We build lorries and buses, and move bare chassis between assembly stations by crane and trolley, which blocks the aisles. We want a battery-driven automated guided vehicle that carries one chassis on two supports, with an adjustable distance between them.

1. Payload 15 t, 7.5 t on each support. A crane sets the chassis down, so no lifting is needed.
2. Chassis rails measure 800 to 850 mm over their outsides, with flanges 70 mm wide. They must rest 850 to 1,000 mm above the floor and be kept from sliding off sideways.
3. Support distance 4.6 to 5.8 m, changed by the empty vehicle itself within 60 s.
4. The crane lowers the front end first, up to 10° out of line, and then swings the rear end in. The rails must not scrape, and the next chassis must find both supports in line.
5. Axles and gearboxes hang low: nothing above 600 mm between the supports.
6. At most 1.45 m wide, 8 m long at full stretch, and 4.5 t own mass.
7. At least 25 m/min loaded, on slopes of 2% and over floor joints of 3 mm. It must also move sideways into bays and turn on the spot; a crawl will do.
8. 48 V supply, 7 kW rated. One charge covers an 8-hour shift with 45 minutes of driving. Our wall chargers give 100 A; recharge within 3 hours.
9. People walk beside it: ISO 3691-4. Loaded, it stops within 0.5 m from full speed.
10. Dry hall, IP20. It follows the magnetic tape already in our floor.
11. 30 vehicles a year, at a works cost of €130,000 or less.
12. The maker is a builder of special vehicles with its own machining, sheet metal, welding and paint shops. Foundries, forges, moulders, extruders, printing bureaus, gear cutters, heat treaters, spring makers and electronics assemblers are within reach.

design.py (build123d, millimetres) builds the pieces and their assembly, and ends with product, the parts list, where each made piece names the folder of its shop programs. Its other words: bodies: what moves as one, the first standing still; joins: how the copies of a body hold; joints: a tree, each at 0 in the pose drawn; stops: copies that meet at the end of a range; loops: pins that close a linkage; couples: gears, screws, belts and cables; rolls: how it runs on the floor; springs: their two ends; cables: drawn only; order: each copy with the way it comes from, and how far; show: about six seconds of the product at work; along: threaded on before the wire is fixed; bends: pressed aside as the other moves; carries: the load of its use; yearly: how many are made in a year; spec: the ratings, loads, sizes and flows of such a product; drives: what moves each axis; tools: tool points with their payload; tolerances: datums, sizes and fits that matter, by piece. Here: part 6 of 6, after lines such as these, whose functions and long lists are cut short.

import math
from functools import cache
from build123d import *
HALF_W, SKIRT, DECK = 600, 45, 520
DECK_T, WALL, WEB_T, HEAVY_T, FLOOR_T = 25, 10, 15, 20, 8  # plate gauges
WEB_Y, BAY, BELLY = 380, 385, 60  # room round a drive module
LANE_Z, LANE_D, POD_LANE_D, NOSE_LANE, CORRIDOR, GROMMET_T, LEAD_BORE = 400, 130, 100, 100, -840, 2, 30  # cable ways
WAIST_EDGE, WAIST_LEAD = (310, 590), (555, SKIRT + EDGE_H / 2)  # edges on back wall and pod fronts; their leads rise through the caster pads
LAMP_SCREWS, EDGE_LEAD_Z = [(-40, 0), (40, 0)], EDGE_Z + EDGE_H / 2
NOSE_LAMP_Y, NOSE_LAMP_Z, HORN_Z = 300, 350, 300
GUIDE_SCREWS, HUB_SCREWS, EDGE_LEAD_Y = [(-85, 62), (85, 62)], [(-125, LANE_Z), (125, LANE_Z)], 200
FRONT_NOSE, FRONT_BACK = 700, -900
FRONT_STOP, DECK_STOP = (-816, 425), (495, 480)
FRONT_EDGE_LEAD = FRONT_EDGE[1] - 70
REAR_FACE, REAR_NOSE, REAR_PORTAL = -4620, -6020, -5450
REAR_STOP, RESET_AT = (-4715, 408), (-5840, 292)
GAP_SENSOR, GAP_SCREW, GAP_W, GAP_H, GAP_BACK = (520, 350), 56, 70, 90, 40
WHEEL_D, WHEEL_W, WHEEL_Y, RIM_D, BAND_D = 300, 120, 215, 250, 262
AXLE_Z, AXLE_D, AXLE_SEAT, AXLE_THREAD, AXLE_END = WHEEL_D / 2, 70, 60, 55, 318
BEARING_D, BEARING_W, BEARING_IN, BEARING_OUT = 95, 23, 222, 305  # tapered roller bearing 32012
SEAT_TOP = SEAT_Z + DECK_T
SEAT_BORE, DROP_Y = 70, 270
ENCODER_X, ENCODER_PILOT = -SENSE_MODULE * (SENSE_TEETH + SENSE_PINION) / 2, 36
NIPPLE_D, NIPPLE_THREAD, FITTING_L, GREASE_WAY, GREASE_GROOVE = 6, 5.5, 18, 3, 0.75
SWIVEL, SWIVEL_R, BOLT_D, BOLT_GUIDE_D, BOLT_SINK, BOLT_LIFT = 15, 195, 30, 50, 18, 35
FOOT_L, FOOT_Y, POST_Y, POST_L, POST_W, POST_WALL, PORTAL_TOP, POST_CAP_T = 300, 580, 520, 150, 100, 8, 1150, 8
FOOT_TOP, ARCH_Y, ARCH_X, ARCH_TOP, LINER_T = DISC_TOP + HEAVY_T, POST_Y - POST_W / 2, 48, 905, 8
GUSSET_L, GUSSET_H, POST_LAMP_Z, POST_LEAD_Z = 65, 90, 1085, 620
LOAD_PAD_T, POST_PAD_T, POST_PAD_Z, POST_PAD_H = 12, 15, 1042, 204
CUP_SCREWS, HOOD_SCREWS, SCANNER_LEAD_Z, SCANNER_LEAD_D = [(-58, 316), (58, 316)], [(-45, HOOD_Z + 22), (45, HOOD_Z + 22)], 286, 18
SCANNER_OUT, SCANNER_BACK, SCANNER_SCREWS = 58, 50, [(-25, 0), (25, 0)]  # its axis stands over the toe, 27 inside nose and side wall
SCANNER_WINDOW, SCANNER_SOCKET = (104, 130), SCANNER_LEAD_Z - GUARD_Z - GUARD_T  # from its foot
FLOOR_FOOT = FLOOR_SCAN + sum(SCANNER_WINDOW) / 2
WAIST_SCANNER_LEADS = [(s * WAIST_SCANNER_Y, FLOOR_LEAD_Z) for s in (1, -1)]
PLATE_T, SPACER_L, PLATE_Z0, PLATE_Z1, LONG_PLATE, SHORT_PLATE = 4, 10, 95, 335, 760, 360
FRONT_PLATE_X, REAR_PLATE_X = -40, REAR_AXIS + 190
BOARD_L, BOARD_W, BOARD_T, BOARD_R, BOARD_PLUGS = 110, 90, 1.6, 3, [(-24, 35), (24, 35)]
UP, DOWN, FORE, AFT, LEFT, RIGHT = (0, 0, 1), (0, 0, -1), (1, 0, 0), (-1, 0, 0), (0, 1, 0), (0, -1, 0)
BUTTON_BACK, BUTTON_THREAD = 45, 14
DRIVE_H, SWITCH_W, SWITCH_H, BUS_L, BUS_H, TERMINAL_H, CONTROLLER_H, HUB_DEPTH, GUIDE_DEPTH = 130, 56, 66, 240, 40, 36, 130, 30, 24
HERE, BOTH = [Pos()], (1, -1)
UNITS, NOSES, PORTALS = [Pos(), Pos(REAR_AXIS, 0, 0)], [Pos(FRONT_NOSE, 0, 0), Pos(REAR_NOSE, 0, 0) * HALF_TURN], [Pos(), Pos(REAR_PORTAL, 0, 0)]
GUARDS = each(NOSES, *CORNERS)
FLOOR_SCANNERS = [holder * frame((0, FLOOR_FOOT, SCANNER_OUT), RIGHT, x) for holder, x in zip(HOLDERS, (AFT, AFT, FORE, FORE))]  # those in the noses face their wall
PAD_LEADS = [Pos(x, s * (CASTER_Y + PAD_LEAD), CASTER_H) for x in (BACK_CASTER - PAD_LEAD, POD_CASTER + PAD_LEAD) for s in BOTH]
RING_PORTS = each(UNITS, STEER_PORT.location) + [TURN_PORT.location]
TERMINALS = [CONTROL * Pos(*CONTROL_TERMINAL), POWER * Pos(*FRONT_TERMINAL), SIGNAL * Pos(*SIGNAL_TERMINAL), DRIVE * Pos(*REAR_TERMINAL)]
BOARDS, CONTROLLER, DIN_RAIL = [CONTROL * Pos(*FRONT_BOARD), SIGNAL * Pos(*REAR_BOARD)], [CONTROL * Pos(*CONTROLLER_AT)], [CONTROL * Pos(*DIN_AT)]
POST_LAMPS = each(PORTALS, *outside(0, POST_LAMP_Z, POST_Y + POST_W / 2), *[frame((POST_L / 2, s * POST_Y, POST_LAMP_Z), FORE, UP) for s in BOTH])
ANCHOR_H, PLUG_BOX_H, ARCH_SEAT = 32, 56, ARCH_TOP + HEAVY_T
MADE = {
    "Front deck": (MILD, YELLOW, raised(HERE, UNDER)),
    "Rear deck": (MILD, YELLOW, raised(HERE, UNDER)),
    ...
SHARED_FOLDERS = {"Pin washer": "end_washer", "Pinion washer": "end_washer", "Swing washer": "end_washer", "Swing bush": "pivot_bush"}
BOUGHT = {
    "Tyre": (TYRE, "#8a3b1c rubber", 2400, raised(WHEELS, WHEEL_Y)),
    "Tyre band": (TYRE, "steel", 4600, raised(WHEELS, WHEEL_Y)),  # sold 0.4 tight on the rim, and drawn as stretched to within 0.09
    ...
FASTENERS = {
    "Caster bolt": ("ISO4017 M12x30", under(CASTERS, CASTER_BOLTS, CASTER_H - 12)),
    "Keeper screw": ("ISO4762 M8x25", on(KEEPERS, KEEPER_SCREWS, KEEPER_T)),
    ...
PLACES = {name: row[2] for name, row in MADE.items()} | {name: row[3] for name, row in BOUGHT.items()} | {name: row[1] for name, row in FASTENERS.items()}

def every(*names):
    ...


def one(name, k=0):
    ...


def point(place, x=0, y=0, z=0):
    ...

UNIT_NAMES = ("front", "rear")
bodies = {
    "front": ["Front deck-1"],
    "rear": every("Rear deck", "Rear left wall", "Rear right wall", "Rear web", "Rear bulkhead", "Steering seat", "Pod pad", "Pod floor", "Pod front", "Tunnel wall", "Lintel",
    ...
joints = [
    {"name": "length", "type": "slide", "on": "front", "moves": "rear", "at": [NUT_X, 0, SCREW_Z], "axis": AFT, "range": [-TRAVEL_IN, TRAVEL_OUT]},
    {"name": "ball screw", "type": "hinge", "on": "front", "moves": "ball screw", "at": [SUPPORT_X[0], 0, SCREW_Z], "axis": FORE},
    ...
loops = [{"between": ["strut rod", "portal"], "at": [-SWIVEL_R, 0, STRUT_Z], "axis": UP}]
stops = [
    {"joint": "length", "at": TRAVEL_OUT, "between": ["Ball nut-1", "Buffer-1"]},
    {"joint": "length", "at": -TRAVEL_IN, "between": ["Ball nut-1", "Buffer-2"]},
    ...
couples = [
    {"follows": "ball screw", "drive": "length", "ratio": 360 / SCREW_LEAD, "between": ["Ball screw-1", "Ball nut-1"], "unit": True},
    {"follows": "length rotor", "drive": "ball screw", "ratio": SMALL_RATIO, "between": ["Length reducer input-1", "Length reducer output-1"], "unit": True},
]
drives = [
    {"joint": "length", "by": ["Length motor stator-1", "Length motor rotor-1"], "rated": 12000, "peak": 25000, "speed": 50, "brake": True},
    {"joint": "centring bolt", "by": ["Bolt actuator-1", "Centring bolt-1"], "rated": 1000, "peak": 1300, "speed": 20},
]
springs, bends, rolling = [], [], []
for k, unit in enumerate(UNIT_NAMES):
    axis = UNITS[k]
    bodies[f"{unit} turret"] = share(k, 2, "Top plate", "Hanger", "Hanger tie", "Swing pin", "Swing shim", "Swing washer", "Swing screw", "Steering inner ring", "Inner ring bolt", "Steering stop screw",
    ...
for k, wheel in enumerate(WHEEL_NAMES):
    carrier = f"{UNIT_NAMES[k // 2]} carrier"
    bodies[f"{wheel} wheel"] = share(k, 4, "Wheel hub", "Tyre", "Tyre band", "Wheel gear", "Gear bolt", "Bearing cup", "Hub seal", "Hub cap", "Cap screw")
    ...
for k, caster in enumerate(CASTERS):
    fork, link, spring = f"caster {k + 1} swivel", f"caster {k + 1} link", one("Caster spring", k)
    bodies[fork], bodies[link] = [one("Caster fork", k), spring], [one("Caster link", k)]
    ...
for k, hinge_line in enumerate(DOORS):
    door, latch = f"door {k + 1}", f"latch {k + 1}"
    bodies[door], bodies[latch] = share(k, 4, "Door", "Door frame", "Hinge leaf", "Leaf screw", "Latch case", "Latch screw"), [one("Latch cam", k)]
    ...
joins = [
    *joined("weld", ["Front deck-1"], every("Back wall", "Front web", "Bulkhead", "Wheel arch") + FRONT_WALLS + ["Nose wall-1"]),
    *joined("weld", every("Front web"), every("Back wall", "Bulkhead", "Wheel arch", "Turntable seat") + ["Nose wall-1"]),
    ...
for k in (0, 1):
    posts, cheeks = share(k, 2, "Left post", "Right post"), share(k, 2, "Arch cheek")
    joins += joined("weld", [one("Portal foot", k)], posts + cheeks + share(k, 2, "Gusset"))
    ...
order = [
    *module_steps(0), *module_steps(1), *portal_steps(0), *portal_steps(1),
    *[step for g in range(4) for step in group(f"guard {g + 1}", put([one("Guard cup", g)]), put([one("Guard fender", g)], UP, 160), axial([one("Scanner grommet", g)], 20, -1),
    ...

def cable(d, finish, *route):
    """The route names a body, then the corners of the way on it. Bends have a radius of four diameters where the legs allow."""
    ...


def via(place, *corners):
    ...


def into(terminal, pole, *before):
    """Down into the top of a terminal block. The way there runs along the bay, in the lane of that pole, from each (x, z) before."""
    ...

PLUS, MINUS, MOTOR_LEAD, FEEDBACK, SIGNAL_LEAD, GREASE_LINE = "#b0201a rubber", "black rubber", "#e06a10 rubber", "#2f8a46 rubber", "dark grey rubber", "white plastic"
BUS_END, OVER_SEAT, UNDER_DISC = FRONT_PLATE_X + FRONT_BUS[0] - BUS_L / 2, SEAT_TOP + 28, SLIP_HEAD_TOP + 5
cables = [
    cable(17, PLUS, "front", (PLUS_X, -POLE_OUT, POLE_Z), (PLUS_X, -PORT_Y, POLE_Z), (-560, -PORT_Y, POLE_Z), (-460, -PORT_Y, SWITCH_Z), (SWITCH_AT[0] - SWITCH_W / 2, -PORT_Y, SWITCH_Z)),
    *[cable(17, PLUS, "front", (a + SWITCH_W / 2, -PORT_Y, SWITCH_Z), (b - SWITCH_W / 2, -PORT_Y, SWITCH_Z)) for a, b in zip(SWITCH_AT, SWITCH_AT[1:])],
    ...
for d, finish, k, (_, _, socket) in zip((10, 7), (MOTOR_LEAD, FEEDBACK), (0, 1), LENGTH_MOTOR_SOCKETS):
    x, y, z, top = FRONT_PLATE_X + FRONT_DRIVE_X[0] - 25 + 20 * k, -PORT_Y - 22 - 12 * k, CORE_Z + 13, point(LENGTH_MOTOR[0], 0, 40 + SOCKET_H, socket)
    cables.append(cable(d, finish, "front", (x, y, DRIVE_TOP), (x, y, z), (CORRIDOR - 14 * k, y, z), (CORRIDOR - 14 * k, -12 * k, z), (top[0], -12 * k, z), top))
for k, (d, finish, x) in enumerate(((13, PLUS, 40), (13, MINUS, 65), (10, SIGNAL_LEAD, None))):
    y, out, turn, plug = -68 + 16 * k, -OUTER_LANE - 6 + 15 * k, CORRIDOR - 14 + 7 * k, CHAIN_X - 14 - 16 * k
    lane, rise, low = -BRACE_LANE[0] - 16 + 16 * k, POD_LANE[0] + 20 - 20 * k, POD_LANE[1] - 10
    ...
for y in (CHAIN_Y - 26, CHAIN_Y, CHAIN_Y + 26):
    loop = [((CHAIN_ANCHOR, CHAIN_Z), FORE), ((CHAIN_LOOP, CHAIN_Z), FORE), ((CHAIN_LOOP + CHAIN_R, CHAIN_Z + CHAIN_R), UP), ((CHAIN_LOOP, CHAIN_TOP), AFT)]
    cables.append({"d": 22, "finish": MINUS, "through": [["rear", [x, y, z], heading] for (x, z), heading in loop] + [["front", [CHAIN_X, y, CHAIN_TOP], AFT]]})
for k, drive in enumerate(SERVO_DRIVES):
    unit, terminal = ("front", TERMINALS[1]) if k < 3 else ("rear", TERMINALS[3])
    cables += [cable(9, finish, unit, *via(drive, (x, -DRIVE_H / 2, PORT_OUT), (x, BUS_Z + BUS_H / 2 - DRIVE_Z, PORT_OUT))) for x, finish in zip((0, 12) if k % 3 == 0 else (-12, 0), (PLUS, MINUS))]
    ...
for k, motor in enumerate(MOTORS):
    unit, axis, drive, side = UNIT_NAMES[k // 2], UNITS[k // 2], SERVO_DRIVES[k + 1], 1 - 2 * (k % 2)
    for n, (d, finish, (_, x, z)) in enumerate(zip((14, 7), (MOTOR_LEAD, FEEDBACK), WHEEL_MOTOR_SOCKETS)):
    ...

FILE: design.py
for k, unit in enumerate(UNIT_NAMES):
    axis, nose, left, right, hub_face = UNITS[k], NOSES[k], TERMINALS[2 * k], TERMINALS[2 * k + 1], -WALL - HUB_DEPTH
    x0, ahead, carrier = point(axis)[0], 1 - 2 * k, ("portal", "rear")[k]
    rise = lambda x, z: via(axis, (x, DROP_Y, z), (x, DROP_Y, UNDER_DISC))
    cables += [
        cable(6, SIGNAL_LEAD, unit, *into(left, 11, (x0 + 25, 375))[::-1], *rise(25, 375), *via(axis, (-40, 120, SEAT_TOP + 17), (ENCODER_X + 15, 25, SEAT_TOP + 17))),
        cable(8, SIGNAL_LEAD, unit, *via(nose, (hub_face, 20 * ahead, 410), (-NOSE_LANE - 25, 20 * ahead, 410)), *into(left, 8, (point(nose, -NOSE_LANE - 25)[0], 410))),
        cable(5, SIGNAL_LEAD, unit, *via(nose, (-WALL - GUIDE_DEPTH, -55, 70), (-NOSE_LANE, -55, 70), (-NOSE_LANE, -55, 388), (hub_face, -55, 388))),
        cable(6, SIGNAL_LEAD, unit, *via(FLOOR_SCANNERS[k + 2], (0, SCANNER_BACK, SCANNER_SOCKET), (0, SCANNER_BACK + 20, SCANNER_SOCKET), (0, SCANNER_BACK + 20, FLOOR_FOOT - 388)),
              point(nose, hub_face, 0, 388)),
        cable(4, SIGNAL_LEAD, unit, *via(nose, (0, EDGE_LEAD_Y, EDGE_LEAD_Z), (-70, EDGE_LEAD_Y, EDGE_LEAD_Z), (-70, 45, 390), (hub_face, 45, 390))),
        *[cable(6, SIGNAL_LEAD, unit, *via(left, (x, -TERMINAL_H / 2, 38)), *via(BOARDS[k], (x, y, 38), (x, y, SPACER_L + BOARD_T))) for x, y in BOARD_PLUGS],
    ]
    for n, s in enumerate(BOTH):
        guard, terminal = GUARDS[2 * k + n], (left, right)[n]
        cables += [
            cable(5, SIGNAL_LEAD, unit, *via(nose, (0, s * NOSE_LAMP_Y, NOSE_LAMP_Z), (-80, s * NOSE_LAMP_Y, NOSE_LAMP_Z), (-80, s * 100, 390), (hub_face, s * 100, 390))),
            cable(7, SIGNAL_LEAD, unit, *via(guard, (0, SCANNER_LEAD_Z, SCANNER_OUT - SCANNER_BACK), (0, SCANNER_LEAD_Z, -55)), *via(nose, (-NOSE_LANE, s * 470, LANE_Z), (-NOSE_LANE, s * 72, LANE_Z), (hub_face, s * 72, LANE_Z))),
        ]
        for m, (lamp, inward) in enumerate(((POST_LAMPS[4 * k + n], POST_W / 2 - 15), (POST_LAMPS[4 * k + 2 + n], POST_L / 2 - 10))):
            x, back, middle = 6 * m - 3, point(lamp, z=-inward), point(PORTALS[k])[0]
            slot = -30 + 7 * (2 * n + m)
            cables.append(cable(4, SIGNAL_LEAD, unit, *into(left, 1 + 2 * n + m, (x0 + slot, LANE_Z - 5))[::-1], *rise(slot, LANE_Z - 5), (middle + x, 3 * s + 4, UNDER_DISC), carrier,
                                *via(PORTALS[k], (x, 3 * s + 4, FOOT_TOP + 13), (x, s * 380, FOOT_TOP + 13), (x, s * 425, POST_LEAD_Z)), (middle + x, back[1], POST_LEAD_Z), back, point(lamp)))
        edge_x = (FRONT_EDGE_LEAD, REAR_PLATE_X)[k]
        cables.append(cable(4, SIGNAL_LEAD, unit, (edge_x, s * HALF_W, EDGE_LEAD_Z), (edge_x, s * 545, EDGE_LEAD_Z), (edge_x + 30, s * 545, 430), *into(terminal, 12, (edge_x + 30, 430))))
        for pole, (x, z) in zip((6, 7), ((FRONT_STOP,), (REAR_STOP, RESET_AT))[k]):
            cables.append(cable(5, SIGNAL_LEAD, unit, (x, s * (HALF_W - BUTTON_BACK), z), *into(terminal, pole, (x, z), *[(x + 150, LANE_Z + 20)] * (z < LANE_Z))))
        x, y, _ = point(PAD_LEADS[2 * k + n])
        above = ([(x, 436)], [(x, 440), (REAR_FACE - 400, LANE_Z + 25)])[k]
        cables.append(cable(4, SIGNAL_LEAD, unit, ((FRONT_BACK, REAR_FACE)[k], y, WAIST_LEAD[1]), (x, y, WAIST_LEAD[1]), (x, y, above[0][1]), *into(terminal, 17, *above)))
        if k == 0:
            x, (y, z), level = FRONT_BACK + HEAVY_T + 12, WAIST_SCANNER_LEADS[n], 432 + 8 * n
            cables.append(cable(6, SIGNAL_LEAD, unit, point(FLOOR_SCANNERS[n], 0, SCANNER_BACK, SCANNER_SOCKET), (x, y, z), (x, y, level), (x, WEB_Y - 70, level),
                                (CORRIDOR + 10, WEB_Y - 20, level), *into(left, 15 + n, (CORRIDOR + 10, level))))
            x, y = DECK_STOP
            cables.append(cable(5, SIGNAL_LEAD, unit, (x, s * y, DECK - BUTTON_BACK), (x, s * y, 440), *into(terminal, 13, (x - 80, 440))))
        else:
            y, z = GAP_SENSOR
            cables.append(cable(5, SIGNAL_LEAD, unit, (REAR_FACE - GAP_BACK, s * y, z), (REAR_FACE - 200, s * y, z), *into(terminal, 13, (REAR_FACE - 400, LANE_Z + 25))))

# Grease lines of 6 x 1.5 polyamide; that of the portal ring comes down through the seat's left slot.
for k, (port, nipple) in enumerate(zip(RING_PORTS, PLACES["Web fitting"])):
    (x, y, z), start = point(nipple, z=FITTING_L + 42), via(port, (0, 0, FITTING_L), (0, 0, FITTING_L + 45))
    over = start[1][2]
    run = [(x, y, over)] if k < 2 else [(8, start[1][1], SEAT_TOP + 18), (8, DROP_Y, SEAT_TOP + 22), (8, DROP_Y, LANE_Z + 5), (70, y, LANE_Z + 5), (x, y, LANE_Z + 5)]
    cables.append(cable(6, GREASE_LINE, UNIT_NAMES[k % 2], *start, *run, (x, y, z), point(nipple, z=FITTING_L)))

SPIN = 180 / math.pi / (WHEEL_D / 2)  # degrees of a drive wheel for each millimetre


def set_length(mm):
    return {"length": mm, "rear left wheel": -mm * SPIN, "rear right wheel": -mm * SPIN}


def steered(angle, length):
    """Both modules turn on the spot, their wheels running against each other."""
    arc = math.radians(angle) * (WHEEL_Y + WHEEL_W / 2) * SPIN
    return {"front steer": angle, "rear steer": angle, "front left wheel": -arc, "front right wheel": arc,
            "rear left wheel": -arc - length * SPIN, "rear right wheel": arc - length * SPIN}


THREADS = {
    "Axle": [{"male": True, "d": AXLE_THREAD, "pitch": 2, "from": [0, 0, s * AXLE_END], "to": [0, 0, s * (BEARING_OUT - 1)]} for s in BOTH],
}

product = {
    "name": "Twin-unit heavy-load AGV with adjustable wheelbase",
    "yearly": 30,
    "pieces": {
        **{name: {"folder": SHARED_FOLDERS.get(name, name.lower().replace(" ", "_")), "material": material, "finish": finish, **({"threads": THREADS[name]} if name in THREADS else {})}
           for name, (material, finish, _) in MADE.items()},
        **{name: {"bought": row[0], "finish": row[1], "grams": row[2], **({"threads": row[4]} if row[4:] else {})} for name, row in BOUGHT.items()},
        **{name: {"bought": row[0]} for name, row in FASTENERS.items()},
    },
    "bodies": bodies, "joins": joins, "joints": joints, "stops": stops, "loops": loops, "couples": couples, "springs": springs, "bends": bends,
    "drives": drives, "cables": cables, "order": order,
    # Each dowelled pair is screwed together after welding, bored or reamed through as one, and marked as a pair; the loose side's holes are then opened out.
    "tolerances": {"together": [["Cradle", "Pivot block"], ["Root flange", "Back wall"]]},
    "rolls": {"along": FORE, "wheels": rolling},
    "tools": [{"on": one("Load pad", k), "at": point(portal, z=ARCH_SEAT + LOAD_PAD_T), "payload_kg": 7500} for k, portal in enumerate(PORTALS)],
    "carries": [{"on": [copy], "newtons": 73600} for copy in every("Load pad")],
    "show": [
        {"move": set_length(-1000), "seconds": 1.6},
        {"light": True, "seconds": 0.3},
        {"move": {"roll": 900}, "seconds": 1.4},
        {"move": {"centring bolt": BOLT_LIFT}, "seconds": 0.2},
        {"move": {**steered(60, -1000), "swivel": 12}, "seconds": 1.2},
        {"move": {**steered(0, -1000), "swivel": 0}, "seconds": 1.0},
        {"move": {"centring bolt": 0}, "seconds": 0.2},
        {"move": set_length(0), "seconds": 1.4},
    ],
    # The units are open below, and for dry halls only.
    "spec": {"grams": 4000000, "volts": 48, "watts": 7000, "ip": 20},
}
